# Tracked firefighting robot

**Who needs it, and why**
- Municipal and works fire brigades, for burning halls, tunnels and scrap yards that nobody should walk into.
- A radio-controlled tracked carrier with its own water, a remote water cannon, a hand-line reel and a smoke fan.
- Each is built to one customer's order, 20 a year. Brigades repair it with hand tools and locally stocked spares.

**Size and mass**
- At most 3.7 m long, 2.0 m wide and 2.8 m high, cannon facing forward.
- At most 2,500 kg dry.

**Firefighting**
- 500 L of water on board.
- Cannon: 250 L/min at 10 bar, covering the front half circle from -10° to +75°.
- Hand line of at least 30 m, pulled off by hand and wound in by power.
- Smoke fan: at least 7,000 m³/h.

**Driving, fully laden**
- At least 3.5 km/h.
- Climb a 25° ramp, and hold there without power.
- Turn on the spot on dry concrete.
- 150 mm clear under the hull when standing.
- One hour's work at a mean load of 24 kW.

**Surroundings**
- Smoke short of oxygen, hose spray, frost when parked.

**Must fit**
- Storz 52 supply line at 6 bar.
- Cannon base: DN65 PN16 bolt pattern, four 18 mm holes on 145 mm.
- The firefighting kit comes off in one lift, so the carrier can take other loads. Forklift tines: 100 × 45 mm, 2,300 mm long, 900 mm between centres.

**Safety**
- Stop by radio and by hand at the machine.
- Guard openings to ISO 13857.

**The maker**
- A general machinery builder with machining, sheet, welding and paint shops, and outside suppliers for castings, forgings, plastics, rubber, gears, springs and electronics.

## Design

## What the brief loads onto the machine

I estimate 2,050 kg dry, and work the loads at 2,700 kg laden to leave room for growth.

- **Ramp, 25°:** 2,700 × 9.81 × sin 25° = 11.2 kN. Rolling drag at 5% adds 1.2 kN.
- **Turning on the spot:** with 1,490 mm of track on the ground, 1,360 mm gauge and friction of 0.7, each track needs about 5.1 kN, plus drag.
- **Standing:** 26.5 kN over twelve wheel stations is 2.2 kN each on average.
- **Cannon:** 250 L/min leaving at 44 m/s pushes back with 4.17 × 44 = 183 N; I take 190 N.
- **Water:** 500 L lasts two minutes at full flow, so the supply line must feed the pump as well as fill the tank.

## Layout: a low carrier under a lift-off deck

| Choice | Taken | Alternative | Why the alternative loses |
|---|---|---|---|
| Energy | Four batteries, 30.7 kWh, 259 kg | 24 kW diesel | It needs the oxygen that the smoke lacks |
| Voltage | 51.2 V, 470 A at 24 kW | 400 V, 60 A | Thinner cables, but dangerous in a hull that gets hosed |
| Kit | One deck on pins and latches | Units bolted to the hull | Every change of load means opening pipes and cables |
| Wheels | Sprung arms in pairs | Fixed axles | A kerb can put half the machine, 13 kN, on one station |
| Tank | 12 mm polypropylene, about 53 kg shell | 3 mm steel, about 114 kg | Heavier, and it rusts |

The batteries lie in a welded tub between the tracks. The tank stands over the middle, with reel and pump behind it. Putting the drives in front balances them. I estimate the centre of mass 0.82 m up and 0.65 m ahead of the last wheel, so the machine tips backwards at about 38°. Drives at the rear would bring that down to about 35°.

## Torque at the sprocket

The 16 teeth at 72 mm pitch give a pitch radius of 183 mm.

| Case | Needed a side | Available a side |
|---|---|---|
| Turn on the spot | 1,050 N m | 1,060 rated |
| 25° ramp | 1,140 N m | 2,130 peak |
| Hold on the ramp | 1,030 N m | 1,790 from the brake |

Each motor gives 20 N m rated and 40 N m peak through 56:1 at 95%. At 3,400 rpm the tracks run at 4.2 km/h. A 32 N m spring-applied brake on the motor holds through the same reducer.

At peak, one track pulls 11.6 kN, about 200 mm outside the reducer's seat. The reducer's taper rollers must take the overhang, which its supplier has yet to confirm. A bulkhead 150 mm behind the axle stops the tub's sides from folding in.

## The price of front drive: a hard-worked idler

Driving forward, both runs round the rear idler are taut, so it can see 2 × 11.6 = 23 kN. The M16 tension screw then carries 23,200 / 157 = 148 MPa. The overhung pull makes about 3.7 kN m, which a 70 × 10 mm tube between the two sides carries at about 150 MPa, against a yield of 355; the fatigue of its welds is to be worked out. The idler slides 60 mm, 45 of them inward. That slackens the track by about 85 mm; whether its 30 mm guide lugs then lever off is to be tried.

## Letting twelve wheels follow the ground

Two bell cranks share a pivot and squeeze one coil spring between their horns. The spring rate is 105 N/mm: 3.6 kN standing, 9.5 kN with both arms on their stops. A wheel rises about 42 mm before its arm meets a polyurethane buffer. Twin wheels straddle the track's guide lugs. Their hub has a 56 mm waist so the sprocket's teeth pass when the first arm is driven into its buffer.

## Water, hose and cannon

The pump needs 4.2 kW of hydraulic power and has a 7.5 kW motor. The supply joins between tank and strainer. The relief valve spills back into the suction at 12 bar.

The reel holds two layers of 13 turns, 38 m of 25 mm hose. Dragging the full hose onto the inner layer asks 52 kg × 9.81 × 0.6 × 0.22 m = 67 N m, the drag brake adds about 9 N m, and the motor gives 88 N m through 100:17 gears. Its clutch opens without current, so the hose pulls off by hand.

Pan and tilt are one swivel design used twice, with a 45:1 worm. The jet passes 116 mm beside the pan axis: 190 × 0.116 = 22 N m, against 54 rated. It passes through the tilt axis, so there the drive mainly lifts nozzle and elbow. At 40% efficiency the worm locks itself at rest, so neither axis has a brake; creep under vibration is to be tested.

## Processes for twenty a year

No die pays at this volume; the tyres' simple rubber mould is the exception.

| Family | Material | Process | What it asks of the shape |
|---|---|---|---|
| Tub, arms, brackets | S235, S355 | Laser, bend, weld | Few plate thicknesses; tapped after cutting |
| Body, deck | S235, mostly 3 mm | Laser, bend, weld, paint | Corner reliefs; clinch nuts where no hand reaches |
| Pivots, stubs, wheel and sprocket hubs | S355, C45 | Turning | Shoulders that locate bearings |
| Sprockets | Wear steel, 450 HB | Laser | A flat plate, bolted on |
| Road wheels, rollers | Aluminium 6061 | Turning | Plain rims |
| Tyres | Natural rubber | Moulded onto the rim | Rounded edges |
| Tank | Polypropylene | Cut, bent hot, welded | Flat baffles, two equal wall halves |
| Cannon bends | Aluminium A356 | Sand casting, machined | 7 mm walls, machined flanges |
| Swivel housings | Aluminium 6061 | Milling | Bores stepped from one end |
| Water pipes | Stainless 304 | Bending, turned ends | One bend radius a pipe |

Tracks, reducers, motors, batteries, bearings, pump, valves, lamps and worm wheels are bought.

## Cables and hoses

The deck's cables meet the hull in one docking plug, over a floating socket. The open socket is off the drive bus. Two coiled cords behind the cannon give slack for panning. The 42 mm pressure hoses keep 280 mm bends.

## Assembly and service

1. Weld, tap and paint the tub.
2. Draw each arm pair together over its spring with an M12 rod, then slide it onto its pivot.
3. Fit drives, rollers and idlers, then lever on the tracks.
4. Bolt on body and guards, then lower in the electrics and batteries.
5. Build and pressure-test the deck separately, then set it on its pins and latch it.

With the deck off and the cables over them loosened, the batteries lift straight out. Two handles at the rear release the brakes for towing.

## Check against the brief

| Target | Verdict |
|---|---|
| Size | Met: about 3,305 × 1,740 × 2,615 mm |
| 2,500 kg dry | To be weighed: 2,050 estimated, up to 2,250 by summing groups |
| 500 L | Met: the tank holds about 567 L to the overflow, and about 25 L of that lie below the outlet and can't be pumped. Of the other 567 - 25 = 542 L, 42 L are spare for the air that the outlet draws early at full flow, which is to be tested. A tank 100 mm lower would hold 0.68 m² × 100 mm = 68 L less, and give the pump only 474 L |
| Cannon flow | Not shown: the pump gives 250 L/min at just 10 bar, with nothing over for the losses up to the nozzle. They must be worked out, and a stronger pump chosen to cover them |
| Cannon sweep | Met: ±171° pan, -65° to +90° tilt; software stops it at -35° over its pan motor and -15° over its control box |
| Hand line | Met: 38 m |
| Fan | To be tested: about 8,000 m³/h estimated |
| 3.5 km/h | Met: 4.2 on the level |
| Ramp | Holding met; the climb runs above rated torque, so its duration is to be tested |
| Turning | To be tested: at friction 0.7 and 2,700 kg the need is 1% under rated torque, but 2,250 kg dry and 567 L of water make 2,817 kg and 1,096 N m, which only peak torque covers |
| Clearance | Met: 190 mm standing, 148 with every arm on its stop |
| One hour at 24 kW | To be tested: the 150 Ah packs give 30.7 / 24 = 1.28 h on the full rated capacity. Packs of 125 Ah would give 25.6 / 24 = 1.07 h, which leaves almost nothing for losses and cell ageing. The larger ones weigh about 43 kg more, which uses up the turning margin, but need no larger case: at 350 Wh/L their cells take 22 of its 56 L |
| Low oxygen | Met: no engine |
| Spray | To be tested; electrical units in the hull are sealed, but the drive brakes, stop buttons, key switch, flashers and motor valves, among others, still need a protection class |
| Frost | Missed if parked wet: the cannon's feed pipe drains itself, but the crew must empty tank, pump, manifold and hand line. To stand full, all of these and the whole suction line must be heated at no more than battery voltage, from a transformer that stays off the machine; the heaters' power and places are to be worked out |
| One lift | Met from the front only, with pockets 192 × 72 mm inside; the inlet pipe crosses the rear pockets |
| Storz 52 | Coupling met; 6 bar missed: with the tank valve shut they reach the suction hose, which isn't rated for pressure and could burst. The supply must enter high in the tank's wall instead, where no valve can turn it onto that hose. Its route is to be worked out, and an overflow that takes its full flow without lowering the water level |
| Cannon base | Bolt pattern met; another cannon needs an adapter for the sliding pipe seal |
| Stops | Met: radio and three buttons |
| Local repair | Open: screws, bearings and seals are standard, but sprockets, tyred wheels and worm wheels aren't; which of them a brigade will stock must be asked |
| ISO 13857 | Missed at the reel's gears: the right stand is cut without the left one's upper window, through which a hand would reach their mesh, about 75 mm away, but above that stand their guard is open for 178 - 70 = 108 mm, and a hand over the stand's edge still reaches the mesh, about 100 mm away. A sheet from the stand's edge to the guard's band must close it, and the reel's discs must be cut without their inner windows, through which an arm reaches in from the left. Fan inlet met; at the outlet the blades sit 102 mm behind the grille's outer face against 100, to be measured |

The model below has neither the stronger pump, the heating, the high inlet with its overflow, the sheet over the reel's gears nor the closed reel discs yet, and can't be released without them.

Other weak spots:
- Every load at its rated current draws 585 A, which empties the 150 Ah packs in about 62 minutes.
- A deck pin stands in the left fork pocket, 12 mm beside the tine, which could hit it; it must move out of the pocket.
- With neighbouring arms of two bogies on their stops, their wheels stand 5 mm apart; about 4 mm into the buffers they touch, so the arms must stop earlier or the bogies stand further apart.
- The jet is masked by tank and fan towards the rear.
- Rubber tracks, hoses and a plastic tank limit how near the machine may stand to flames; that distance must be worked out before release.

design.py (build123d, millimetres) builds the pieces and their assembly, and ends with product, the parts list, where each made piece names the folder of its shop programs. Its other words: bodies: what moves as one, the first standing still; joins: how the copies of a body hold; joints: a tree, each at 0 in the pose drawn; stops: copies that meet at the end of a range; couples: gears, screws, belts and cables; rolls: how it runs on the floor; springs: their two ends; cables: drawn only; order: each copy with the way it comes from, and how far; show: about six seconds of the product at work; along: threaded on before the wire is fixed; carries: the load of its use; yearly: how many are made in a year; spec: the ratings, loads, sizes and flows of such a product; drives: what moves each axis; tools: tool points with their payload. Part 1 of 6:

FILE: design.py
"""Tracked firefighting carrier: welded tub on two rubber tracks, red body, and a lift-off deck with tank, pump, reel, fan and monitor.

x runs across to the vehicle's left, y from the front face to the rear, z up from the ground.
"""
import functools
import math

from build123d import *


# Stock sheet and plate, and the inside radius that each is bent to
T15, T2, T3, T5, T6, T8, T10, T13, T16, T19 = 1.52, 1.9, 3.04, 4.76, 6.35, 7.94, 9.53, 12.7, 15.88, 19.05
BEND_R = {T15: 2, T2: 2.5, T3: 4, T5: 6, T6: 8, T8: 10}
CLEAR = {3: 3.4, 4: 4.5, 5: 5.5, 6: 6.6, 8: 9, 10: 11, 12: 13.5, 16: 17.5}
PITCH = {3: 0.5, 4: 0.7, 5: 0.8, 6: 1, 8: 1.25, 10: 1.5, 12: 1.75, 16: 2}
CORE = {3: 2.5, 4: 3.3, 5: 4.2, 6: 5, 8: 6.8, 10: 8.5, 12: 10.2, 16: 14}
CLINCH_HOLE = {4: 5.4, 6: 8.7}
G34, G1, G15, G_PITCH, G34_PITCH = 26.44, 33.25, 47.8, 2.309, 1.814  # ISO 228 pipe threads G3/4, G1 and G1 1/2
WELD_GAP, HOOP_GAP = 0.3, 0.6  # on a diameter or a width, and at the seam of a hoop
SEAT_FIT = 0.01  # on the radius of an N7 seat for an outer ring
RIGHT, LEFT = -1, 1
SIDES = {RIGHT: "right", LEFT: "left"}

# Body and deck
LENGTH, HALF_W = 2750, 850
BODY_Z, SEAM_Z, DECK_Z = 620, 910, 1000
FLOOR_Z, UNDER_DECK = BODY_Z + T3, DECK_Z - T3
TOP_FLANGE, END_FLANGE, RELIEF = 50, 275, 4
RIB_Y, RIB_FLANGE = (270, 1020, 1730, 2480), 60
FORK_X, FORK_W, FORK_H, FORK_WALL = 450, 200, 80, 4
FORK_Z = UNDER_DECK - FORK_H
JOIST_Y, JOIST_W, JOIST_H, JOIST_WALL = (130, 680, 1290, 1610, 2180, 2620), 40, 60, 3
LEG_X, LEG_Y, LEG_D, LEG_L = 400, (700, 2230), 60, 260
PIN_X, PIN_D, PIN_OFFSET, PIN_SET = 524, 24, 34, 5
LATCH_Y, LATCH_Z, LATCH_SCREWS, KEEPER_SCREWS = (115, 1235, 1515, 2635), 950, (-75, -105), ((-25, -18), (25, -18))
RING_Y, RING_X, RING_Z = (200, 920, 1830, 2550), 265, 962
BRACE_Y, OUTRIGGER_Y = RING_Y[0] - 6, {RIGHT: (620, 1100, *RING_Y), LEFT: (620, 1100, *RING_Y[1:])}
VENT_COLUMN, VENT_ROW, VENT_Z = 37, 22, 690
FLASHER_X, FLASHER_Z, MARKER_Z, CAMERA_Z = 670, 790, 708, 828
DRAIN_D, DRAIN_Z, DRAIN_X, DRAIN_Y = 18, 693, 780, 135
REFLECTOR_Y, REFLECTOR_Z = 1350, 778
STOP_X, KEY_X, ISOLATOR_X, CHARGE_X, SWITCH_Z, RELEASE_X, RELEASE_Z = 690, -590, -330, 380, 790, 470, 690
SOCKET_D, SOCKET_SCREWS = 50, [(x, z) for x in (-30, 30) for z in (-30, 30)]
HATCH_W, HATCH_H, HATCH_Z, HATCH_LAP = 370, 190, 775, 25
HATCH_SCREWS = [(side * (HATCH_W / 2 + 13), HATCH_Z + z) for side in SIDES for z in (-70, 70)]
SCREEN_X, SCREEN_Y, SCREEN_TOP, SCREEN_FOOT = 770, 70, 885, 40
COOLER_Y, COOLER_Z, COOLER_PITCH = 620, 770, 105

# Tub
TUB_X, TUB_Z, TUB_FLANGE, TUB_BEND_R = 500, 200, 70, 12
TUB_IN = TUB_X - T6
NOSE = ((260, BODY_Z), (200, 320), (340, TUB_Z))
TUB_BOLT_X, TUB_BOLT_Y = 540, (350, 860, 1375, 1890, 2400)
BULKHEAD_Y, BULKHEAD_TOP, TUB_DRAIN_Y = 550, 560, 500
BAR_Y, BAR_Z, BAR_D = 128, 310, 25
GUARD_X, GUARD_BOLT_X, GUARD_BOLT_Y = 846, 796, (360, 400)

# Tracks and wheels
TRACK_X, TRACK_W, TRACK_PITCH, TRACK_LINKS = 680, 280, 72, 72
CARCASS, TREAD, LUG_H = 18, 15, 30
END_R, END_Z, SPROCKET_Y, IDLER_Y, SPROCKET_TEETH = 172, 355, 400, 2373, 16
CORD = SPROCKET_TEETH * TRACK_PITCH / (2 * math.pi) - END_R
WHEEL_R, RIM_R, WHEEL_IN, WHEEL_OUT, WHEEL_WEB = 110, 95, 48, 120, 27
WHEEL_Z = CARCASS + TREAD + WHEEL_R
BOGIE_Y, PIVOT_Z, WHEEL_SPAN = (735, 1320, 1905), 245, 160
AXLE_AT = (-WHEEL_SPAN, WHEEL_Z - PIVOT_Z)
BUMP, DROOP = 14, 4
SPRING_HALF, SPRING_UP, SPRING_D, SPRING_WIRE, SEAT_T = 124, 101, 100, 15, 10
SPRING_COILS, SPRING_FREE = 8, 282  # ends closed and ground, 105 N/mm: 3.6 kN standing, 9.5 kN with both arms on the stop
JOURNAL_D, JOURNAL_HALF, JOURNAL_SQUARE, ARM_IN = 45, 75, 32, 16
BOSS_D, BOSS_BORE, BOSS_IN, BOSS_L, BUSH_L, NIPPLE_AT = 72, 55, 1.7, 70, 60, 50
WHEEL_HUB_D, WHEEL_BEARING, SLEEVE_D = 68, 25, 32  # the bearings begin so far from the middle, behind lip seals
HUB_WAIST_D, HUB_WAIST_HALF = 56, 11
STOP_R, STOP_D, STOP_SLEEVE, STOP_PAD = 80, 60, 36, 44
TUBE_D, TUBE_WALL, TUBE_X = 70, 10, 580
ROLLER_Y, ROLLER_R, ROLLER_HALF = (865, 1470), 65, 120
ROLLER_Z = END_Z + END_R - ROLLER_R
ROLLER_SEATS = (9 - ROLLER_HALF, ROLLER_HALF - 34)  # where its inner and its outer bearing begin
IDLER_HUB_HALF, IDLER_PCD, IDLER_RIM_W = 75, 124, 60
IDLER_END = IDLER_HUB_HALF + T10
IDLER_SEATS = (10 - IDLER_END, IDLER_END - 18)  # the outer faces of its inner and its outer bearing
SLIDE_IN, SLIDE_OUT, SLIDE_END, GUIDE_H, BEAM_Y = 45, 15, 160, 28, IDLER_Y - 35
STUDS = [(y, z) for y in (-120, 50) for z in (-72, 72)]
TENSION_X, TENSION_Y = TUB_X + 19, 2590
SLIDE_PLAY, TENSION_HOLE = 0.8, 18.5  # room for a slide of plate as rolled, and for the screw to follow it
TENSION_EDGE = 14  # lug and bracket end so far outside the screw, clear of the track in its side play

# Track drives
DRIVE_PILOT, DRIVE_PCD, DRIVE_FLANGE, DRIVE_TAIL, DRIVE_NOSE, DRIVE_RATIO = 200, 232, 14, 70, 132, 56
DRIVE_X = TUB_IN - T13
OUTPUT_PCD, MOTOR_PCD, MOTOR_SQUARE, MOTOR_L = 124, 180, 160, 220
HUB_L, HUB_SPIGOT = TRACK_X - T19 / 2 - DRIVE_X - DRIVE_NOSE, 5
BRAKE_LEVER, BRAKE_LEVER_AT = 83, 28

# Battery and electrics
TRAY_Y, TRAY_Z = (660, 2000), PIVOT_Z + TUBE_D / 2
BATTERY_AT, BATTERY = [(x, y) for y in (1010, 1650) for x in (-240, 240)], (390, 600, 240)
BATTERY_BOLTS = [(x, y) for x in (-212, 212) for y in (-170, 170)]
INVERTER_AT, INVERTER_BOLTS = (640, 640), [(x, y) for x in (-55, 55) for y in (-100, 100)]
CONTACTOR_AT, FUSE_AT, CONVERTER_AT, RADIO_AT = (-660, 2310), (0, 2600), (-660, 1950), (680, 1950)
STUD_PITCH, STUD_H = 48, 14  # of the power terminals: a 150 mm2 lug is 34 wide
SMALL_BOLTS = [(0, -90), (0, 90)]
CONTROL_AT, DOCK_AT, DOCK_Z = (690, 1440), (735, 2200), 935
BOX_W, BOX_L, BOX_H, LID_RIM = 130, 270, 72, 26
BOX_BOLTS = [(x, y) for x in (-40, 40) for y in (-113, 113)]
BOARD_W, BOARD_L, BOARD_T, BOARD_UP = 104, 180, 1.6, 8
BOARD_HOLES = [(x, y) for x in (-46, 46) for y in (-84, 0, 84)]
LID_SCREW_Y, LID_SCREW_Z = (-90, 90), 58
ENTRY_W, ENTRY_H, ENTRY_Z = 96, 30, 33
ENTRY_HOLES = [(x, z) for z in (-7, 7) for x in range(-39, 40, 13)]
PLUG_ROWS = (-60, -36)  # a plug on the board behind each hole of the cable entry
VEHICLE_PLUGS = {"supply": 0, "contactor": 1, "right inverter": 2, "right lamps": 3, "right fan": 4, "left inverter": 5, "left fan": 6,
                 "radio": 7, "deck": 8, "key": 9, "stops": 10, "batteries": 11, "left lamps": 13}
MONITOR_PLUGS = {"supply": 3, "sleeve": 7, "tilt": 10, "pan": 12}

# Lamps
LIGHT_BAR_W, LIGHT_BAR_Y, LIGHT_BAR_FEET = 1110, 52, (-190, 190)
WORK_LAMP_AT, SIDE_LAMP_AT, STUD_D = (792, 58), (740, 1375), 12

# Tank
TANK_Y, TANK_W, TANK_L, TANK_TOP, TANK_T, TANK_R = 1450, 1110, 680, 1935, 12, 36
TANK_Z = DECK_Z + T3
ROD_X, ROD_Y, ROD_D, ROD_TOP = 572, 250, 16, 1835
ROOF_BAR, ROOF_BAR_WALL, ROOF_X, ROOF_Y, ROOF_RIM = 40, 4, 600, 362, 45
ROOF_Z = TANK_TOP + ROOF_BAR + T3
BAFFLE_X, STACK_L = (-300, 0, 300), 40
FILLER_AT, FILLER_D = (330, 80), 160
OUTLET_X, OUTLET_Z, OUTLET_BOSS, G15_CORE, G15_L = 250, 1070, 20, 45, 18
BEACON_AT, MAST_AT, AERIAL_AT, WHIP_AT = (0, -150), (-250, 50), (200, 15), (-530, 200)
MAST_D, MAST_TOP, BOWL_D, BOWL_H = 40, 2295, 236, 180

# Hose reel
REEL_Y, REEL_Z, REEL_X, REEL_W = 2480, 1385, -280, 600
DISC_D, DRUM_D, HOSE_D, SHAFT_D, SHAFT_WALL = 580, 400, 40, 35, 6
REEL_HOOP = (DISC_D / 2 + 10, 20, 2)  # radius, tube and wall
STAND_HALF, STAND_Y, STAND_FOOT, BEAM_H = 360, (2190, 3245), 62, 90
STAND_BOLT_Y, PLATFORM_Y, PLATFORM_BOLT_Y = (2240, 2520, 2700), (2810, 3120), (2845, 3085)
BEARING_PITCH, BEARING_SQUARE, BEARING_FOOT = 92, 117, 16  # UCF207 flange unit
REEL_MODULE, REEL_TEETH, PINION_TEETH, PINION_ANGLE, GEAR_GAP, GEAR_PCD = 4, 100, 17, 40, 24, 330
REWIND_PCD, GEAR_BORE, GEAR_BACKLASH, PINION_FACE, PINION_BORE, PINION_KEY = 76, 296, 0.3, 16, 20, (6, 12.8)
DRAG_R, GUIDE_Y, GUIDE_Z, GUIDE_BOLTS, GUIDE_SCREWS = 190, 3185, 1600, ((-28, 1042), (28, 1042)), (-20, 20)
TIE_Y, TIE_Z, TIE_H, TIE_BOLTS = 2205, 1100, 100, ((28, -20), (28, 20))
PANEL_Y, PANEL_Z, POST_BOLTS, PANEL_SCREWS = 2750, 1655, (1080, 1170), (-60, 60)

# Pump set
PUMP_X, PUMP_Y, PUMP_Z, PUMP_TOP, SUCTION_UP = -765, 2965, 1200, 1325, 165
PLATFORM_Z = DECK_Z + BEAM_H + T5
PUMP_BOLTS = [(x, y) for x in (20, 520) for y in (-118, 118)]
MANIFOLD_W, MANIFOLD_H, GALLERY_L, G1_CORE, G1_L, GAUGE_THREAD, GAUGE_CORE = 65, 275, 240, 30.5, 15, 13.16, 11.8  # the gauge has G1/4
PORT_Z, DRAIN_UP, RETURN_UP = {"reel": REEL_Z, "monitor": 1465, "relief": 1545}, 32, 106
FEED_D, FEED_WALL, FEED_Z, FEED_R, FEED_END, FEED_CLAMP_Y, FEED_DRAIN_Y = 42.4, 3.2, 942, 75, 1090, (400, 2400), 2820
CLAMP_HALF, CLAMP_H, CLAMP_SCREWS, CLAMP_GAP = 44, UNDER_DECK - FEED_Z, [(-27, 0), (27, 0)], 1
HYDRANT_X, HYDRANT_Y, HYDRANT_Z = -790, 3185, 800
INLET_X, INLET_END, INLET_CLAMP_Y, HOSE_STAY_X = 730, 2500, 2680, -60
TAIL_SOCKET, TAIL_COLLAR, FEED_TAIL_L = 8, 4, 50

# Smoke fan
FAN_X, FAN_Y, FAN_Z = 90, 905, 1335
FAN_R, BAND_R, BAND_L, HOOP_D, GUARD_PCD = 283, 265, 150, 28, 546
FAN_HOOP, FAN_KEY = (BAND_R + HOOP_D / 2, HOOP_D, 2), (8, 15.3)
FAN_PIVOT, FAN_CLAMP, FAN_TILT, FAN_CHEEK = 40, 70, 15, 300
FAN_FOOT_Y, FAN_BOLT_Y, HANDLE_Z, HANDLE_Y, FRAME_TUBE = (785, 1085), (820, 960), 1587, (770, 1060), 25
FAN_STAYS = ((1050, 1052), (1012, 1535))
BLADES, BLADE_ANGLE, BLADE_CHORD, BLADE_TIP, FAN_MOTOR_PCD = 7, 20, 85, 256, 115
CAP_D = 236

# Monitor; pan and tilt are two swivels of one design
MONITOR_X, MONITOR_Y, PEDESTAL_H, ELEVATION = 640, 225, 188, 5
PAN_RANGE, TILT_RANGE = [-171, 171], [-70, 85]
FLANGE_D, FLANGE_T, FLANGE_PCD, SPIGOT_D, WATERWAY, NECK_D = 104, 14, 88, 48, 36, 50
RECESS, SPIGOT_H = 4.4, 2
HOUSING_D, HOUSING_H, WORM_X, WORM_Z, SWIVEL_H = 134, 90, 57.2, 62, 110
WORM_MODULE, WORM_TEETH, WORM_PD, WORM_BACKLASH, KEY_FLOOR, KEY_TOP = 2, 45, 24, 0.2, 21.5, 27.8
WORM_LEAD = math.pi * WORM_MODULE
LEAD_ANGLE = math.degrees(math.atan(WORM_MODULE / WORM_PD))
STOP_POSTS, STOP_POST_H, DOWEL = {"pan": (180, 180), "tilt": (242, 69)}, 14, (6, 24)  # the cover screws that carry the stops at the low and the high end
COVER_SCREWS, COVER_PCD = (69, 124, 180, 242, 292), 118
MOTOR_SCREWS = [(x, z) for x in (-25, 25) for z in (-21, 21)]
ELBOW_R, ELBOW_LEG, NECK_R, NECK_OUT, NECK_BACK = 48, 24, 55, 66, 90
NECK_H = ELBOW_LEG + ELBOW_R + 2 * NECK_R
TILT_MOTOR_LEAN = 12
NOZZLE_L, NOZZLE_D, SLEEVE_AT, SLEEVE_L, HEAD_L, HEAD_D, STROKE, ACTUATOR_OFF = 165, 76, 80, 125, 58, 134, 25, 60
JUNCTION_AT, JUNCTION_LEAN, JUNCTION_UP = (735, 440), 12, 50
JUNCTION_BOLTS = [(x, 92) for x in (-40, 40)]

# Cable holes in the deck: place and diameter
DECK_GROMMETS = {"junction": (735, 400), "fan": (90, 990), "roof": (602, 1450), "rear": (-200, 2678)}
GROMMET_D, SMALL_GROMMET_D, FILL_GROMMET = 60, 20, (325, 1825)

UP, DOWN, AHEAD, ASTERN, TO_LEFT, TO_RIGHT = (0, 0, 1), (0, 0, -1), (0, -1, 0), (0, 1, 0), (1, 0, 0), (-1, 0, 0)
CUT = Mode.SUBTRACT


# ---------------------------------------------------------------- sketching

def at(point=(0, 0, 0), way=UP, across=None):
    """A place whose z axis points along way."""
    across = across or ((0, 1, 0) if abs(Vector(way).normalized().X) > 0.99 else (1, 0, 0))
    return Location(Plane(point, x_dir=across, z_dir=way))


def polar(radius, angle):
    return radius * math.cos(math.radians(angle)), radius * math.sin(math.radians(angle))


def circle_of(diameter, count, start=0, z=0):
    return [(*polar(diameter / 2, start + 360 * k / count), z) for k in range(count)]


def corner(before, point, after, size):
    """Start, middle and end of a rounded corner; a negative size gives a chamfer, which has no middle."""
    back, on = (before - point).normalized(), (after - point).normalized()
    if size < 0:
        return point - back * size, None, point - on * size
    half = math.radians(back.get_angle(on)) / 2
    reach = size / math.tan(half)
    return point + back * reach, point + (back + on).normalized() * (size / math.sin(half) - size), point + on * reach


def edges_through(points, sizes, closed):
    corners = [corner(points[k - 1], p, points[(k + 1) % len(points)], size) if size else (p, None, p) for k, (p, size) in enumerate(zip(points, sizes))]
    edges = []
    for k, (start, middle, end) in enumerate(corners):
        if middle is not None:
            edges.append(Edge.make_three_point_arc(start, middle, end))
        elif (end - start).length > 1e-6:
            edges.append(Edge.make_line(start, end))
        onward = corners[(k + 1) % len(corners)][0]
        if (closed or k + 1 < len(corners)) and (onward - end).length > 1e-6:
            edges.append(Edge.make_line(end, onward))
    return edges


def outline(points):
    """A face through (u, v) points; a third number rounds that corner, or chamfers it if negative."""
    return Face(Wire(edges_through([Vector(*p[:2]) for p in points], [p[2] if len(p) > 2 else 0 for p in points], True)))


def route(points, radius):
    """The centre line of a pipe or hose, bent to one radius."""
    return Wire(edges_through([Vector(p) for p in points], [0, *[radius] * (len(points) - 2), 0], False))


def rectangle(u0, u1, v0, v1, radius=0):
    return [(u0, v0, radius), (u1, v0, radius), (u1, v1, radius), (u0, v1, radius)]


def slot(u0, u1, v, width):
    return rectangle(u0 - width / 2, u1 + width / 2, v - width / 2, v + width / 2, width / 2)


def arc_slot(radius, start, end, width):
    with BuildSketch() as sketch:
        SlotArc(Edge.make_circle(radius, start_angle=start, end_angle=end), width)
    return sketch.sketch.face()


def hexagon(flats):
    return [polar(flats / math.sqrt(3), 60 * k) for k in range(6)]


def folded(points, thickness, radius=None):
    """The section of a bent sheet whose one skin runs through the points; the metal lies to their left."""
    radius = radius or BEND_R[thickness]
    ways = [(Vector(b) - Vector(a)).normalized() for a, b in zip(points, points[1:])]
    near, far = [], []
    for k, point in enumerate(points):
        a, b = ways[max(k - 1, 0)], ways[min(k, len(ways) - 1)]
        shift = Vector(-a.Y - b.Y, a.X + b.X) * (thickness / (1 + a.dot(b)))
        turn = a.cross(b).Z
        near.append((*point, 0 if abs(turn) < 1e-6 else radius + thickness * (turn > 0)))
        far.append((point[0] + shift.X, point[1] + shift.Y, 0 if abs(turn) < 1e-6 else radius + thickness * (turn < 0)))
    return near + far[::-1]


def prism(shapes, axis, start, end, mode=Mode.ADD):
    """Extrudes an outline, or several, along an axis; they are drawn in (y, z), (x, z) or (x, y)."""
    several = isinstance(shapes, list) and not isinstance(shapes[0], tuple)
    plane = {"x": Plane.YZ.offset(start), "y": Plane.XZ.offset(-start), "z": Plane.XY.offset(start)}[axis]
    faces = [plane * (shape if isinstance(shape, Face) else outline(shape)) for shape in (shapes if several else [shapes])]
    way = Vector(*(float(axis == name) for name in "xyz")) * math.copysign(1, end - start)
    extrude(faces, amount=abs(end - start), dir=way, mode=mode)


def turned(points, place=Location(), mode=Mode.ADD):
    """Revolves a half section of (radius, z) points about the z axis of place."""
    revolve(place * (Plane.XZ * outline(points)), Axis.Z.located(place), mode=mode)


def rods(diameter, points, way, length, mode=Mode.ADD):
    with Locations(*[at(p, way) for p in points]):
        Cylinder(diameter / 2, length, align=(Align.CENTER, Align.CENTER, Align.MIN), mode=mode)


def holes(diameter, points, way, depth):
    rods(diameter, points, way, depth, CUT)


def drilled(diameter, point, way, depth):
    """A blind hole that ends in the drill's point."""
    turned([(0, 0), (diameter / 2, 0), (diameter / 2, depth), (0, depth + diameter / 2 / math.tan(math.radians(59)))], at(point, way), CUT)


def blind_taps(size, points, way, depth):
    """Threads to depth, drilled three pitches deeper."""
    holes(size, points, way, depth)
    holes(CORE[size], points, way, depth + math.ceil(3 * PITCH[size]))


def bush(outside, inside, start, end, edge=0):
    turned([(inside / 2, start, -edge), (outside / 2, start, -edge), (outside / 2, end, -edge), (inside / 2, end, -edge)])


def box_section(width, height, wall, axis, start, end):
    prism(rectangle(-width / 2, width / 2, -height / 2, height / 2, 2 * wall), axis, start, end)
    prism(rectangle(wall - width / 2, width / 2 - wall, wall - height / 2, height / 2 - wall, wall), axis, start, end, CUT)


def pipe(path, outside, inside=0, mode=Mode.ADD):
    with BuildSketch(Plane(path @ 0, z_dir=path % 0)) as section:
        Circle(outside / 2)
        if inside:
            Circle(inside / 2, mode=CUT)
    sweep(section.sketch, path, mode=mode)


def on(z, points):
    return [(p[0], p[1], z) for p in points]


def beside(x, points):
    return [(x, p[0], p[1]) for p in points]


def facing(y, points):
    return [(p[0], y, p[1]) for p in points]


def moved(points, u, v):
    return [(p[0] + u, p[1] + v, *p[2:]) for p in points]


def both_ends(points):
    """The front half of a side view, and its mirror image at the rear."""
    return [*points, *[(LENGTH - p[0], *p[1:]) for p in points[::-1]]]


def mirrored(piece):
    with BuildPart() as part:
        add(mirror(piece, Plane.YZ, mode=Mode.PRIVATE))
    return part.part


def gear_outline(module, teeth, backlash, helix=0, root_r=0, addendum=1):
    """Involute teeth of 20 degrees, with the middle of one tooth on +x; root_r rounds the roots of a small pinion."""
    slant = math.cos(math.radians(helix))
    pressure = math.atan(math.tan(math.radians(20)) / slant)
    pitch = module * teeth / 2 / slant
    base, tip, root = pitch * math.cos(pressure), pitch + addendum * module, pitch - 1.25 * module
    involute = lambda angle: math.tan(angle) - angle
    half = lambda r: math.degrees(math.pi / 2 / teeth - backlash / 2 / pitch + involute(pressure) - involute(math.acos(min(base / r, 1))))
    radii, foot = [root + root_r + (tip - root - root_r) * k / 6 for k in range(7)], half(root) + math.degrees(root_r / root)
    edges = []
    for k in range(teeth):
        mid, step = 360 * k / teeth, 360 / teeth
        edges += [Edge.make_spline([polar(r, mid - half(r)) for r in radii]),
                  Edge.make_three_point_arc(polar(tip, mid - half(tip)), polar(tip, mid), polar(tip, mid + half(tip))),
                  Edge.make_spline([polar(r, mid + half(r)) for r in radii[::-1]]),
                  Edge.make_three_point_arc(polar(root, mid + foot), polar(root, mid + step / 2), polar(root, mid + step - foot))]
        for flank in (-1, 1) if root_r else ():
            angle = mid + flank * half(root)
            edges.append(Edge.make_tangent_arc(polar(radii[0], angle), polar(-1, angle), polar(root, mid + flank * foot)))
    return Face(Wire(edges))


# ---------------------------------------------------------------- standard parts

CAP_HEAD = {3: (5.5, 2.5), 4: (7, 3), 5: (8.5, 4), 6: (10, 5), 8: (13, 6), 10: (16, 8), 12: (18, 10), 16: (24, 14)}
HEX_HEAD = {6: (10, 4), 8: (13, 5.3), 10: (16, 6.4), 12: (18, 7.5), 16: (24, 10)}
BUTTON_HEAD = {4: (7.6, 2.2, 2.5), 5: (9.5, 2.75, 3), 6: (10.5, 3.3, 4)}
NUT_HEIGHT = {6: (5.2, 7), 8: (6.8, 9.2), 10: (8.4, 11.4), 12: (10.8, 14.4), 16: (14.8, 19.6)}
WASHER = {12: (13, 24, 2.5), 16: (17, 30, 3)}
BEARINGS = {"6002": (15, 32, 9), "6204": (20, 47, 14), "6205": (25, 52, 15), "6207": (35, 72, 17), "6209": (45, 85, 19), "6910": (50, 72, 12)}


def shank(size, length):
    turned([(0, 0), (size / 2, 0), (size / 2, -length, -min(0.6, 0.12 * size)), (0, -length)])


def make_cap_screw(size, length):
    head, key = CAP_HEAD[size]
    with BuildPart() as part:
        turned([(0, 0), (head / 2, 0), (head / 2, size, -0.08 * size), (0, size)])
        prism(hexagon(key), "z", 0.45 * size, size, CUT)
        shank(size, length)
    return part.part


def make_hex_bolt(size, length):
    flats, height = HEX_HEAD[size]
    with BuildPart() as part:
        prism(hexagon(flats), "z", 0, height)
        shank(size, length)
    return part.part


def make_button_screw(size, length):
    head, height, key = BUTTON_HEAD[size]
    with BuildPart() as part:
        turned([(0, 0), (head / 2, 0), (head / 2, 0.15 * height), (0.4 * head, 0.6 * height), (0.62 * key, height), (0, height)])
        prism(hexagon(key), "z", 0.4 * height, height, CUT)
        shank(size, length)
    return part.part


def make_shoulder_screw():
    """ISO 7379, shoulder 12 x 12 on M10."""
    with BuildPart() as part:
        turned([(0, 9), (9, 9, -0.8), (9, 0), (5.98, 0), (5.98, -12), (5, -12), (5, -28, -0.6), (0, -28)])
        prism(hexagon(6), "z", 4, 9, CUT)
    return part.part


def make_set_screw(size, length):
    with BuildPart() as part:
        shank(size, length)
        prism(hexagon(size / 2), "z", -0.6 * size, 0, CUT)
    return part.part


def make_nut(size):
    with BuildPart() as part:
        prism(hexagon(HEX_HEAD[size][0]), "z", 0, NUT_HEIGHT[size][0])
        holes(size, [(0, 0, 0)], UP, NUT_HEIGHT[size][0])
    return part.part


def make_lock_nut(size):
    flats, (steel, height) = HEX_HEAD[size][0], NUT_HEIGHT[size]
    with BuildPart() as part:
        prism(hexagon(flats), "z", 0, steel)
        turned([(0, steel), (0.47 * flats, steel), (0.4 * flats, height), (0, height)])
        holes(size, [(0, 0, 0)], UP, height)
    return part.part


def make_washer(size):
    bore, outside, thickness = WASHER[size]
    with BuildPart() as part:
        bush(outside, bore, 0, thickness)
    return part.part


def make_clinch_nut(size):
    outside, height = {4: (7.9, 2), 6: (11, 4)}[size]
    with BuildPart() as part:
        bush(outside, size, 0, height)
        bush(CLINCH_HOLE[size], size, -0.9, 0)
    return part.part


def make_bearing(number, ring):
    bore, outside, width = BEARINGS[number]
    split, edge = (bore + 0.32 * (outside - bore)) / 2, -0.5
    with BuildPart() as part:
        if ring == "inner":
            turned([(bore / 2, 0, edge), (split, 0), (split, width), (bore / 2, width, edge)])
        else:
            turned([(split + 0.05, 0), (outside / 2, 0, edge), (outside / 2, width, edge), (split + 0.05, width)])
    return part.part


def make_o_ring(bore, cord):
    with BuildPart() as part:
        Torus((bore + cord) / 2, cord / 2)
    return part.part


def make_lip_seal(shaft, bore, width):
    """Its open side lies at z = 0, toward the grease; the lip is drawn a little into the shaft."""
    lip, rim = shaft / 2, bore / 2
    with BuildPart() as part:
        turned([(rim, 0, -0.3), (rim, width), (lip + 0.6, width), (lip - 0.15, width / 4), (lip + 0.6, 0), (lip + 2, 0), (lip + 2, width - 1.2), (rim - 1.2, width - 1.2), (rim - 1.2, 0)])
    return part.part


def make_end_cap(bore, width):
    """Shuts the end of a bearing bore; its closed face lies at z = 0."""
    with BuildPart() as part:
        turned([(0, 0), (bore / 2, 0), (bore / 2, -width, -0.5), (bore / 2 - 2, -width), (bore / 2 - 2, -2), (0, -2)])
    return part.part


def make_grease_nipple():
    with BuildPart() as part:
        prism(hexagon(7), "z", 0, 3)
        turned([(0, 3), (2.4, 3), (2.4, 5.5), (3.25, 7), (2.2, 9.5), (0, 9.5)])
        shank(6, 5.5)
    return part.part


def make_dowel(diameter, length):
    with BuildPart() as part:
        turned([(0, 0), (diameter / 2, 0, -0.4), (diameter / 2, length, -0.4), (0, length)])
    return part.part


# ---------------------------------------------------------------- tub

def make_tub_shell():
    with BuildPart() as part:
        prism(folded(both_ends(NOSE), T5, 16), "x", -TUB_IN, TUB_IN)
        holes(16, [(0, y, TUB_Z) for y in (TUB_DRAIN_Y, LENGTH - TUB_DRAIN_Y)], UP, T5)  # drains
    return part.part


@functools.cache
def make_tub_side_left():
    top = BODY_Z - T6 - TUB_BEND_R
    start = NOSE[0][0] - 12
    horn = [(start, top), (start - 25, 480, 30), (95, 420, 25), (95, 268, 25), (335, TUB_Z - 10, 40)]
    with BuildPart() as part:
        prism(both_ends(horn), "x", TUB_IN, TUB_X)
        prism(folded([(TUB_X, top - 1), (TUB_X, BODY_Z - T6), (TUB_X + TUB_FLANGE, BODY_Z - T6)], T6, TUB_BEND_R), "y", start, LENGTH - start)
        through = lambda d, points: holes(d, beside(TUB_IN, points), TO_LEFT, T6)
        through(DRIVE_PILOT + 20, [(SPROCKET_Y, END_Z)])
        through(TUBE_D + WELD_GAP, [(y, PIVOT_Z) for y in BOGIE_Y])
        through(36 + WELD_GAP, [(y, ROLLER_Z) for y in ROLLER_Y])
        through(CLEAR[16], moved(STUDS, IDLER_Y, END_Z))
        through(CLEAR[10], both_ends([(BAR_Y, BAR_Z)]))
        through(36, [(140, 385)])  # towing eye
        holes(CLEAR[10], [(TUB_BOLT_X, y, BODY_Z) for y in TUB_BOLT_Y], DOWN, T6)
    return part.part


def make_tub_side_right():
    return mirrored(make_tub_side_left())


def make_tub_bulkhead():
    """Stands behind the drives and takes the overhung pull of the tracks off the sides; its lower corners let water by."""
    low = TUB_Z + T5
    with BuildPart() as part:
        prism([(-TUB_IN, low, -25), (TUB_IN, low, -25), (TUB_IN, BULKHEAD_TOP), (-TUB_IN, BULKHEAD_TOP)], "y", 0, T6)
        prism([rectangle(x - 110, x + 110, low + 80, BULKHEAD_TOP - 80, 60) for x in (-280, 0, 280)], "y", 0, T6, CUT)
    return part.part


def make_horn_gusset():
    """Backs the tension bracket; origin in the corner between the side and the tail of the tub."""
    with BuildPart() as part:
        prism([(0, 0, -10), (120, 0), (120, 12), (12, 100), (0, 100)], "z", -T8 / 2, T8 / 2)
    return part.part


def make_idler_beam():
    with BuildPart() as part:
        bush(TUBE_D, TUBE_D - 2 * TUBE_WALL, T19 - TUB_IN, TUB_IN - T19)
    return part.part


def make_cross_tube():
    with BuildPart() as part:
        bush(TUBE_D, TUBE_D - 2 * TUBE_WALL, -TUBE_X, TUBE_X)
    return part.part


def pivot_stub_blank():
    spigot, collar, journal, end = (TUBE_D - WELD_GAP) / 2 - TUBE_WALL, TUBE_X - TRACK_X, (JOURNAL_D - 0.1) / 2, JOURNAL_HALF + T13 - 0.5
    with BuildPart() as part:
        turned([(0, collar - 50), (spigot, collar - 50, -2), (spigot, collar), (30, collar), (30, -JOURNAL_HALF, -0.5),
                (journal, -JOURNAL_HALF), (journal, end, -1), (0, end)])
        blind_taps(12, [(0, 0, end)], DOWN, 24)
    return part.part


def make_pivot_stub():
    """Origin on the track's centre plane, z outward; the square on its end keys the link."""
    half = JOURNAL_SQUARE / 2
    with BuildPart() as part:
        add(pivot_stub_blank())
        prism(Face(Wire.make_circle(JOURNAL_D), [outline(rectangle(-half, half, -half, half)).outer_wire()]), "z", JOURNAL_HALF, JOURNAL_HALF + T13, CUT)
    return part.part


def link_outline(top, bottom):
    """Two eyes, STOP_R apart, and the flanks between them."""
    with BuildSketch() as sketch:
        Circle(top)
        with Locations((0, -STOP_R)):
            Circle(bottom)
        lean = math.degrees(math.asin((top - bottom) / STOP_R))
        (x0, y0), (x1, y1) = polar(top, -lean), polar(bottom, -lean)
        Polygon((x0, y0), (-x0, y0), (-x1, y1 - STOP_R), (x1, y1 - STOP_R), align=None)
    return sketch.sketch.face()


def make_stop_lug():
    with BuildPart() as part:
        prism(link_outline(44, 26), "z", 0, T16)
        holes(60 + WELD_GAP, [(0, 0, 0)], UP, T16)
        holes(16, [(0, -STOP_R, 0)], UP, T16)
    return part.part


def make_drive_ring():
    with BuildPart() as part:
        bush(270, DRIVE_PILOT + 0.3, 0, T13)
        holes(10, circle_of(DRIVE_PCD, 8, 22.5), UP, T13)
    return part.part


def make_idler_doubler():
    (y0, z0), (y1, z1) = STUDS[0], STUDS[-1]
    with BuildPart() as part:
        prism(rectangle(y0 - 28, y1 + 28, z0 - 28, z1 + 28, 28), "z", 0, T19)
        holes(16, on(0, STUDS), UP, T19)
    return part.part


def tension_plate(hole):
    with BuildPart() as part:
        prism(rectangle(TUB_X - TENSION_X, TENSION_EDGE, -40, 40, 3), "z", 0, T19)
        holes(hole, [(0, 0, 0)], UP, T19)
    return part.part


def make_tension_bracket():
    return tension_plate(TENSION_HOLE)


def make_roller_stub():
    """Origin on the track's centre plane, z outward."""
    wall, (inner, outer) = TUB_X - TRACK_X, ROLLER_SEATS
    with BuildPart() as part:
        turned([(0, wall - 12), (18, wall - 12, -1), (18, wall), (24, wall), (24, wall + 20), (SLEEVE_D / 2, wall + 50), (SLEEVE_D / 2, inner, -0.8),
                (12.5, inner), (12.5, inner + 17), (12, inner + 19), (12, outer), (10, outer), (10, outer + 13.5, -0.8), (0, outer + 13.5)])
        blind_taps(10, [(0, 0, outer + 13.5)], DOWN, 20)
    return part.part


def make_battery_tray():
    half = TUB_IN - WELD_GAP / 2
    with BuildPart() as part:
        prism(folded([(-half, 40), (-half, 0), (half, 0), (half, 40)], T3), "y", *TRAY_Y)
        holes(CLINCH_HOLE[6], [(x + u, y + v, 0) for x, y in BATTERY_AT for u, v in BATTERY_BOLTS], UP, T3)
        prism([rectangle(x - 120, x + 120, y - 200, y + 200, 40) for x, y in BATTERY_AT], "z", 0, T3, CUT)
    return part.part


# ---------------------------------------------------------------- bogies

def stop_window():
    """The buffer's way through an arm: round where it droops, and square round the pad where it bottoms."""
    half, droop, bump = STOP_D / 2 + 0.1, 270 - DROOP, 270 + BUMP
    near, far, back = STOP_R - half, STOP_R + half, Vector(polar(STOP_D / 2 + T13, BUMP))
    a, b = Vector(polar(far, bump)), Vector(polar(near, bump))
    return Face(Wire([Edge.make_circle(far, start_angle=droop, end_angle=bump), *edges_through([a, a + back, b + back, b], [0, 6, 6, 0], False),
                      Edge.make_circle(near, start_angle=droop, end_angle=bump),
                      Edge.make_three_point_arc(polar(near, droop), Vector(polar(STOP_R, droop)) - Vector(polar(half, -DROOP)), polar(far, droop))]))


def make_bogie_arm():
    """Origin on the pivot; the wheel lies toward -x, the spring above."""
    (wheel_u, wheel_v), back, top, low = AXLE_AT, -SPRING_HALF - SEAT_T, SPRING_UP + 40, -STOP_R - 52
    with BuildPart() as part:
        prism([(42, 44, 44), (back, 44, 6), (back, top, 3), (back - 22, top, 12), (back - 58, -20, 60), (wheel_u - 62, wheel_v + 5, 50), (wheel_u - 18, wheel_v - 66, 46),
               (-60, low, 60), (92, low, 40), (92, -45, 40)], "z", 0, T16)
        holes(BOSS_D + WELD_GAP, [(0, 0, 0)], UP, T16)
        holes(WHEEL_HUB_D + WELD_GAP, [(wheel_u, wheel_v, 0)], UP, T16)
        prism(stop_window(), "z", 0, T16, CUT)
    return part.part


def make_stop_pad():
    """Spreads the blow of a bottoming arm over the buffer."""
    with BuildPart() as part:
        prism(rectangle(-STOP_PAD / 2, STOP_PAD / 2, -STOP_PAD / 2, STOP_PAD / 2, 4), "z", 0, T13)
    return part.part


def make_pivot_boss():
    with BuildPart() as part:
        bush(BOSS_D, BOSS_BORE, 0, BOSS_L, 0.8)
        holes(6, [(0, 0, NIPPLE_AT)], TO_LEFT, BOSS_D / 2)
    return part.part


def make_pivot_bush():
    """In the frame of its boss."""
    with BuildPart() as part:
        bush(BOSS_BORE + 0.05, JOURNAL_D, (BOSS_L - BUSH_L) / 2, (BOSS_L + BUSH_L) / 2, 0.8)
        turned(rectangle(JOURNAL_D / 2 - 1, JOURNAL_D / 2 + 1, NIPPLE_AT - 2.5, NIPPLE_AT + 2.5), mode=CUT)
        holes(4, [(0, 0, NIPPLE_AT)], TO_LEFT, BOSS_BORE)
    return part.part


def make_thrust_washer():
    with BuildPart() as part:
        bush(BOSS_D, JOURNAL_D + 0.4, 0, 3)
    return part.part


def seat_radius(number):
    return BEARINGS[number][1] / 2 - SEAT_FIT


def make_wheel_hub():
    """Its waist lets the sprocket's teeth by when the first arm is driven into its buffer."""
    seat = seat_radius("6205")
    half = [(23, WHEEL_BEARING), (seat, WHEEL_BEARING), (seat, WHEEL_IN, -0.8), (WHEEL_HUB_D / 2, WHEEL_IN, -0.8),
            (WHEEL_HUB_D / 2, HUB_WAIST_HALF), (HUB_WAIST_D / 2, HUB_WAIST_HALF)]
    with BuildPart() as part:
        turned(half + [(p[0], -p[1], *p[2:]) for p in half[::-1]])
    return part.part


SLEEVE_FROM = WHEEL_BEARING + BEARINGS["6205"][2]


def make_seal_sleeve():
    """Clamped between the bearing and the wheel; the hub's seal runs on it."""
    with BuildPart() as part:
        bush(SLEEVE_D, 25, 0, WHEEL_IN + 2 - SLEEVE_FROM, 0.5)
    return part.part


def make_spring_seat():
    """An M12 draw rod through two seats pulls the spring to length until both arms are on their pivot."""
    rim, spigot, bore = SPRING_D / 2, SPRING_D / 2 - SPRING_WIRE - 1, CLEAR[12] / 2
    with BuildPart() as part:
        turned([(bore, -SEAT_T), (rim, -SEAT_T, -0.5), (rim, 0, -0.5), (spigot, 0), (spigot, 4), (spigot - 5, 18), (bore, 18)])
    return part.part


def make_bogie_spring():
    with BuildPart() as part:
        bush(SPRING_D, SPRING_D - 2 * SPRING_WIRE, 0, 2 * SPRING_HALF)
    return part.part


def make_stop_sleeve():
    with BuildPart() as part:
        bush(STOP_SLEEVE, STOP_SLEEVE - 18, -JOURNAL_HALF, JOURNAL_HALF)
    return part.part


def make_stop_buffer():
    with BuildPart() as part:
        bush(STOP_D, STOP_SLEEVE, -STOP_PAD - 3, STOP_PAD + 3)
    return part.part


def make_bogie_link():
    half = JOURNAL_SQUARE / 2 + 0.2
    with BuildPart() as part:
        prism(link_outline(38, 26), "z", 0, T13)
        prism(rectangle(-half, half, -half, half, 0.8), "z", 0, T13, CUT)
        holes(CLEAR[16], [(0, -STOP_R, 0)], UP, T13)
    return part.part


def make_wheel_axle():
    end = WHEEL_IN + WHEEL_WEB - 0.5
    half = [(15.5, WHEEL_BEARING), (12.5, WHEEL_BEARING), (12.5, SLEEVE_FROM), (12.48, SLEEVE_FROM + 1), (12.48, end, -1), (0, end)]
    with BuildPart() as part:
        turned(half + [(p[0], -p[1], *p[2:]) for p in half[::-1]])
        blind_taps(10, [(0, 0, end)], DOWN, 20)
        blind_taps(10, [(0, 0, -end)], UP, 20)
    return part.part


def make_road_wheel():
    width = WHEEL_OUT - WHEEL_IN
    with BuildPart() as part:
        turned([(12.5, 2, -0.8), (RIM_R, 2, -1), (RIM_R, width, -1), (70, width, -2), (64, WHEEL_WEB, 4), (12.5, WHEEL_WEB, -0.5)])
    return part.part


def make_tyre():
    """Vulcanised onto the blasted and primed rim."""
    with BuildPart() as part:
        turned([(RIM_R, 3), (WHEEL_R, 3, 5), (WHEEL_R, WHEEL_OUT - WHEEL_IN - 1, 5), (RIM_R, WHEEL_OUT - WHEEL_IN - 1)])
    return part.part


def make_hub_cap():
    with BuildPart() as part:
        turned([(5.5, 0), (30, 0, -0.5), (30, 8), (20, 36, 3), (9.5, 36, -0.5), (9.5, 23), (5.5, 23)])
    return part.part


# ---------------------------------------------------------------- return rollers, idlers, tracks

def make_return_roller():
    half, inner, outer, large, small = ROLLER_HALF, ROLLER_SEATS[0] + BEARINGS["6205"][2], ROLLER_SEATS[1], seat_radius("6205"), seat_radius("6204")
    with BuildPart() as part:
        turned([(large, -half, -0.8), (ROLLER_R, -half, -3), (ROLLER_R, -48), (32, -48), (32, 48), (ROLLER_R, 48), (ROLLER_R, half, -3), (40, half, -1), (40, half - 18),
                (small, half - 18, -0.8), (small, outer), (20, outer), (20, inner), (large, inner)])
    return part.part


def end_washer(outside, size):
    with BuildPart() as part:
        bush(outside, CLEAR[size], 0, 6, 0.5)
    return part.part


def make_roller_washer():
    return end_washer(28, 10)


def make_idler_washer():
    return end_washer(46, 12)


def make_idler_slide():
    """Origin on the idler's axis; x points to the rear."""
    with BuildPart() as part:
        prism(rectangle(-170, SLIDE_END, -106, 106, 20), "z", 0, T19)
        holes(56 + WELD_GAP, [(0, 0, 0)], UP, T19)
        prism([slot(y - SLIDE_OUT, y + SLIDE_IN, z, 26.6) for y, z in STUDS], "z", 0, T19, CUT)
        prism(slot(SLIDE_END - 62, SLIDE_END + 20, 0, 24), "z", 0, T19, CUT)
    return part.part


def make_tension_lug():
    with BuildPart() as part:
        prism(rectangle(TUB_X - TENSION_X + 1, TENSION_EDGE, -40, 40, 3), "z", 0, T19)
        holes(16, [(0, 0, 0)], UP, T19)
    return part.part


def make_guide_bush():
    with BuildPart() as part:
        turned([(8.25, 0), (13, 0, -0.5), (13, T19 + SLIDE_PLAY), (22, T19 + SLIDE_PLAY), (22, GUIDE_H, -1), (8.25, GUIDE_H, -0.5)])
    return part.part


def make_idler_stub():
    """Origin on the track's centre plane, z outward."""
    plate, (inner, outer) = TUB_X + T19 - TRACK_X, IDLER_SEATS
    with BuildPart() as part:
        turned([(0, plate - 15), (28, plate - 15, -1), (28, plate), (34, plate), (34, plate + 25), (27.5, plate + 60), (27.5, inner, -1), (22.5, inner), (22.5, inner + 21),
                (22, inner + 23), (22, outer - 17), (17.5, outer - 17), (17.5, outer - 0.5, -1), (0, outer - 0.5)])
        blind_taps(12, [(0, 0, outer - 0.5)], DOWN, 24)
    return part.part


def make_idler_hub():
    face, end, large, small, (inner, outer) = IDLER_HUB_HALF, IDLER_END, seat_radius("6209"), seat_radius("6207"), IDLER_SEATS
    with BuildPart() as part:
        turned([(large, -end, -0.8), (49.9, -end, -0.8), (49.9, -face), (74, -face, -1), (74, face, -1), (49.9, face), (49.9, end, -0.8), (small, end, -0.8),
                (small, outer - 17), (32, outer - 17), (32, inner + 19), (large, inner + 19)])
        blind_taps(10, circle_of(IDLER_PCD, 5, z=face), DOWN, 20)
        blind_taps(10, circle_of(IDLER_PCD, 5, z=-face), UP, 20)
    return part.part


def windows(count, inside, outside, spoke, radius, start=0):
    """Rounded sectors between spokes of one width."""
    with BuildSketch() as sketch:
        Circle(outside)
        Circle(inside, mode=CUT)
        with PolarLocations(outside / 2, count, start):
            Rectangle(outside + 2, spoke, mode=CUT)
        fillet(sketch.vertices(), radius)
    return list(sketch.sketch.faces())


def make_idler_disc():
    with BuildPart() as part:
        bush(2 * (END_R - T5) - 0.4, 100.1, 0, T10)
        holes(CLEAR[10], circle_of(IDLER_PCD, 5), UP, T10)
        prism(windows(5, 84, 146, 34, 14), "z", 0, T10, CUT)
    return part.part


def rolled_ring(radius, thickness, start, end, opening=0):
    """A strip rolled to an outside radius, anticlockwise from its seam on -x."""
    gap = math.degrees(0.5 / radius)
    section = Rot(0, 0, 180 + gap / 2) * (Plane.XZ * outline(rectangle(radius - thickness, radius, start, end)))
    revolve(section, Axis.Z, 360 - gap - opening)


def make_idler_rim():
    with BuildPart() as part:
        rolled_ring(END_R, T5, -IDLER_RIM_W / 2, IDLER_RIM_W / 2)
    return part.part


TRACK_WHEELS = [(SPROCKET_Y, END_Z, END_R), (BOGIE_Y[0] - WHEEL_SPAN, WHEEL_Z, WHEEL_R), (BOGIE_Y[-1] + WHEEL_SPAN, WHEEL_Z, WHEEL_R), (IDLER_Y, END_Z, END_R)]


def track_wraps():
    """For each wheel that the track bends round: its centre, its radius, and the angles at which the track meets and leaves it."""
    leaves = []
    for (y0, z0, r0), (y1, z1, r1) in zip(TRACK_WHEELS, TRACK_WHEELS[1:] + TRACK_WHEELS[:1]):
        angle = math.degrees(math.atan2(z1 - z0, y1 - y0) - math.acos((r0 - r1) / math.hypot(y1 - y0, z1 - z0)))
        leaves.append((angle - 91) % 360 + 91)
    return [(Vector(y, z), r, meet, leave) for (y, z, r), meet, leave in zip(TRACK_WHEELS, [90, *leaves], leaves)]

def track_point(links, height):
    """The (y, z) that lies so many links along the track from the top of the sprocket, and so far outside its inner face."""
    wraps, runs = track_wraps(), []
    for (centre, r, meet, leave), (ahead, r1, *_) in zip(wraps, wraps[1:] + wraps[:1]):
        runs.append((math.radians(leave - meet) * (r + CORD), (ahead + Vector(polar(r1, leave)) - centre - Vector(polar(r, leave))).length))
    left = links % TRACK_LINKS / TRACK_LINKS * sum(map(sum, runs))
    for (centre, r, meet, leave), (arc, straight) in zip(wraps, runs):
        if left <= arc + straight + 1e-6:
            angle = meet + (leave - meet) * min(left / arc, 1)
            return tuple(centre + Vector(polar(r + height, angle)) + Vector(polar(max(left - arc, 0), leave + 90)))[:2]
        left -= arc + straight


def track_loop(height):
    arcs = [[centre + Vector(polar(r + height, angle)) for angle in (meet, (meet + leave) / 2, leave)] for centre, r, meet, leave in track_wraps()]
    return Wire([edge for a, b in zip(arcs, arcs[1:] + arcs[:1]) for edge in (Edge.make_three_point_arc(*a), Edge.make_line(a[2], b[0]))])


def make_track():
    """Sprocket windows at whole links; steel cores, tread bars and guide lugs between them."""
    def blocks(middle, foot, head, low, high):
        corners = ((-foot, low), (foot, low), (head, high), (-head, high))
        return [[track_point(k + middle + along / 2 / TRACK_PITCH, height) for along, height in corners] for k in range(TRACK_LINKS)]
    with BuildPart() as part:
        prism(Face(track_loop(CARCASS), [track_loop(0)]), "x", -TRACK_W / 2, TRACK_W / 2)
        prism(blocks(0, 36, 36, -4, CARCASS + 4), "x", -12, 12, CUT)
        prism(blocks(0.5, 34, 24, CARCASS - 3, CARCASS + TREAD), "x", -TRACK_W / 2, TRACK_W / 2)
        for side in SIDES:
            prism(blocks(0.5, 32, 18, 3, -LUG_H), "x", side * 32, side * 46)
    return part.part


# ---------------------------------------------------------------- track drives and end guards

def make_sprocket():
    step = 360 / SPROCKET_TEETH
    tooth = [(END_R, -5, 4), (END_R + 16, -2.2, 4), (END_R + 16, 2.2, 4), (END_R, 5, 4)]
    with BuildPart() as part:
        prism([(*polar(r, k * step + angle), size) for k in range(SPROCKET_TEETH) for r, angle, size in tooth], "z", 0, T19)
        holes(90, [(0, 0, 0)], UP, T19)
        holes(CLEAR[12], circle_of(OUTPUT_PCD, 8), UP, T19)
        holes(52, circle_of(232, 8, 22.5), UP, T19)
    return part.part


def make_sprocket_hub():
    with BuildPart() as part:
        turned([(40, 0, -0.8), (76, 0, -1), (76, HUB_L, -1), (44.6, HUB_L), (44.6, HUB_L + HUB_SPIGOT, -1), (25, HUB_L + HUB_SPIGOT, -1), (25, 8), (40, 8)])
        holes(CLEAR[12], circle_of(OUTPUT_PCD, 8), UP, HUB_L)
    return part.part


def motor_square():
    return rectangle(-MOTOR_SQUARE / 2, MOTOR_SQUARE / 2, -MOTOR_SQUARE / 2, MOTOR_SQUARE / 2, 22)


def make_reducer_case():
    """Origin on the mounting face, z outward."""
    with BuildPart() as part:
        turned([(0, -DRIVE_FLANGE), (128, -DRIVE_FLANGE), (128, 0), (DRIVE_PILOT / 2, 0), (DRIVE_PILOT / 2, 22, -1), (96, 22), (96, 80), (90, DRIVE_NOSE - 14, -2), (0, DRIVE_NOSE - 14)])
        prism(motor_square(), "z", -DRIVE_TAIL, -DRIVE_FLANGE)
        holes(140.4, [(0, 0, 20)], UP, DRIVE_NOSE)
        holes(130, [(0, 0, -DRIVE_TAIL)], UP, 6)
        holes(50.4, [(0, 0, -DRIVE_TAIL)], UP, DRIVE_TAIL + 20)
        holes(CLEAR[10], circle_of(DRIVE_PCD, 8, 22.5), DOWN, DRIVE_FLANGE)
        holes(10, circle_of(MOTOR_PCD, 4, 45, -DRIVE_TAIL), UP, 22)
        turned(rectangle(70, 76.2, 59.8, 80.2), mode=CUT)
        turned(rectangle(25, 32.2, -20.2, -9.8), mode=CUT)
    return part.part


def make_reducer_output():
    with BuildPart() as part:
        turned([(0, 20.5), (70, 20.5), (70, 60), (76, 60), (76, 80), (70, 80), (70, DRIVE_NOSE - 13), (80, DRIVE_NOSE - 13), (80, DRIVE_NOSE), (39.98, DRIVE_NOSE),
                (39.98, DRIVE_NOSE + 6, -1), (0, DRIVE_NOSE + 6)])
        holes(12, circle_of(OUTPUT_PCD, 8, z=DRIVE_NOSE), DOWN, 28)
    return part.part


def make_reducer_sun():
    with BuildPart() as part:
        turned([(0, 20), (25, 20), (25, -10), (32, -10), (32, -20), (25, -20), (25, 8 - DRIVE_TAIL), (0, 8 - DRIVE_TAIL)])
        holes(32, [(0, 0, 8 - DRIVE_TAIL)], UP, 48)
        prism(rectangle(0, 19.3, -5, 5), "z", 8 - DRIVE_TAIL, 56 - DRIVE_TAIL, CUT)
    return part.part


def make_drive_stator():
    """Origin on the flange, z along the shaft."""
    with BuildPart() as part:
        prism(motor_square(), "z", -MOTOR_L, 0)
        holes(34, circle_of(MOTOR_PCD + 10, 4, 45, -14), DOWN, MOTOR_L)
        prism([rectangle(x - 2.5, x + 2.5, y - 6, y + 6) for x in range(-36, 37, 12) for y in (-80, 80)], "z", 20 - MOTOR_L, -24, CUT)
        rods(129.96, [(0, 0, 0)], UP, 4)
        prism(rectangle(MOTOR_SQUARE / 2, 118, -42, 42, 4), "z", -170, -80)
        turned([(0, 4), (17.7, 4), (17.7, -30), (46, -30), (46, -190), (12.7, -190), (12.7, -MOTOR_L), (0, -MOTOR_L)], mode=CUT)
        holes(CLEAR[10], circle_of(MOTOR_PCD, 4, 45), DOWN, 14)
        holes(6, circle_of(112, 3, z=-MOTOR_L), UP, 14)
    return part.part


def make_drive_rotor():
    with BuildPart() as part:
        turned([(0, 54), (16, 54, -1), (16, 4), (17.5, 4), (17.5, -30.3), (45.3, -30.3), (45.3, -189.7), (12.5, -189.7), (12.5, -MOTOR_L - 40), (0, -MOTOR_L - 40)])
        prism(rectangle(0, 19, -5, 5), "z", 12, 50)
    return part.part


def make_drive_brake():
    """Spring-applied brake with the encoder on its back, a release lever, and a lug for the sheath of the lever's cable."""
    with BuildPart() as part:
        turned([(13, 0), (66, 0), (66, 10), (48, 10), (48, 46, -2), (30, 46), (30, 72, -3), (0, 72), (0, 42), (13, 42)])
        prism(rectangle(-BRAKE_LEVER - 7, -46, -6, 6, 2), "z", BRAKE_LEVER_AT - 4, BRAKE_LEVER_AT + 4)
        prism(rectangle(-BRAKE_LEVER - 9, -26, -9, 9, 2), "z", 60, 66)
        holes(7.4, [(-BRAKE_LEVER, 0, 60)], UP, 6)
        holes(CLEAR[6], circle_of(112, 3), UP, 10)
    return part.part


@functools.cache
def make_guard_left():
    """As it stands at the front left; turned round, it stands at the rear right."""
    top, (y0, y1) = BODY_Z - T8 - BEND_R[T8], (GUARD_BOLT_Y[0] - 20, GUARD_BOLT_Y[1] + 20)
    with BuildPart() as part:
        prism([(y0, top), (y0, 560, 20), (235, 535, 150), (160, 410, 150), (158, 345, 20), (100, 325, 16), (108, 280, 16), (270, 222, 30), (420, 312, 40),
               (574, 312, 14), (560, 402, 20), (y1 + 8, 455, 50), (y1, top - 30, 50), (y1, top)], "x", GUARD_X - T8, GUARD_X)
        prism(folded([(GUARD_X, top - 1), (GUARD_X, BODY_Z), (GUARD_BOLT_X - 22, BODY_Z)], T8), "y", y0, y1)
        prism([(362, 512, 12), (250, 470, 50), (238, 385, 14), (352, 395, 16)], "x", GUARD_X - T8, GUARD_X, CUT)
        through = lambda d, points: holes(d, beside(GUARD_X, points), TO_RIGHT, T8)
        through(CLEAR[10], [(BAR_Y, BAR_Z)])
        through(30, [(255, 335), (290, 325)])
        through(14, [(545, 340), (540, 378), (265, 280)])
        holes(CLEAR[10], [(GUARD_BOLT_X, y, BODY_Z) for y in GUARD_BOLT_Y], DOWN, T8)
    return part.part


def make_guard_right():
    return mirrored(make_guard_left())


def make_guard_bar():
    length = GUARD_X - T8 - TUB_X
    with BuildPart() as part:
        rods(BAR_D, [(0, 0, 0)], UP, length)
        blind_taps(10, [(0, 0, 0)], UP, 22)
        blind_taps(10, [(0, 0, length)], DOWN, 22)
    return part.part


# ---------------------------------------------------------------- body

def honeycomb(u, v, size):
    """One vent: a long hexagon, at a share of its full size."""
    long, high = 27 * size, 6 + 7 * size
    return [(u - long, v), (u - long / 2, v - high), (u + long / 2, v - high), (u + long, v), (u + long / 2, v + high), (u - long / 2, v + high)]


def front_vents():
    vents = []
    for column in range(-14, 15):
        out = abs(column)
        low = 0 if out < 9 else 1 if out < 13 else 2
        high = (4, 5, 6, 7, 7, 7, 7, 7, 7, 6, 6, 5, 5, 4, 4)[out]
        vents += [honeycomb(column * VENT_COLUMN, VENT_Z + row * VENT_ROW, min(1, 1.3 - 0.06 * out)) for row in range(low, high + 1) if (row + column) % 2 == 0]
    return vents


def side_vents():
    vents = []
    for column in range(15):
        low, high = (0 if column < 9 else 1 if column < 13 else 2), (7 if column < 11 else 6)
        vents += [honeycomb(340 + column * VENT_COLUMN, VENT_Z + row * VENT_ROW, min(1.05, 1.25 - 0.06 * column)) for row in range(low, high + 1) if (row + column) % 2]
    return vents


SIDE_SCREEN_Y = (RIB_Y[0] + 22, RIB_Y[1] - 22)
SIDE_SCREEN_BOLTS = (460, 700, 940)
FRONT_SCREEN_BOLTS = (-400, 0, 400)
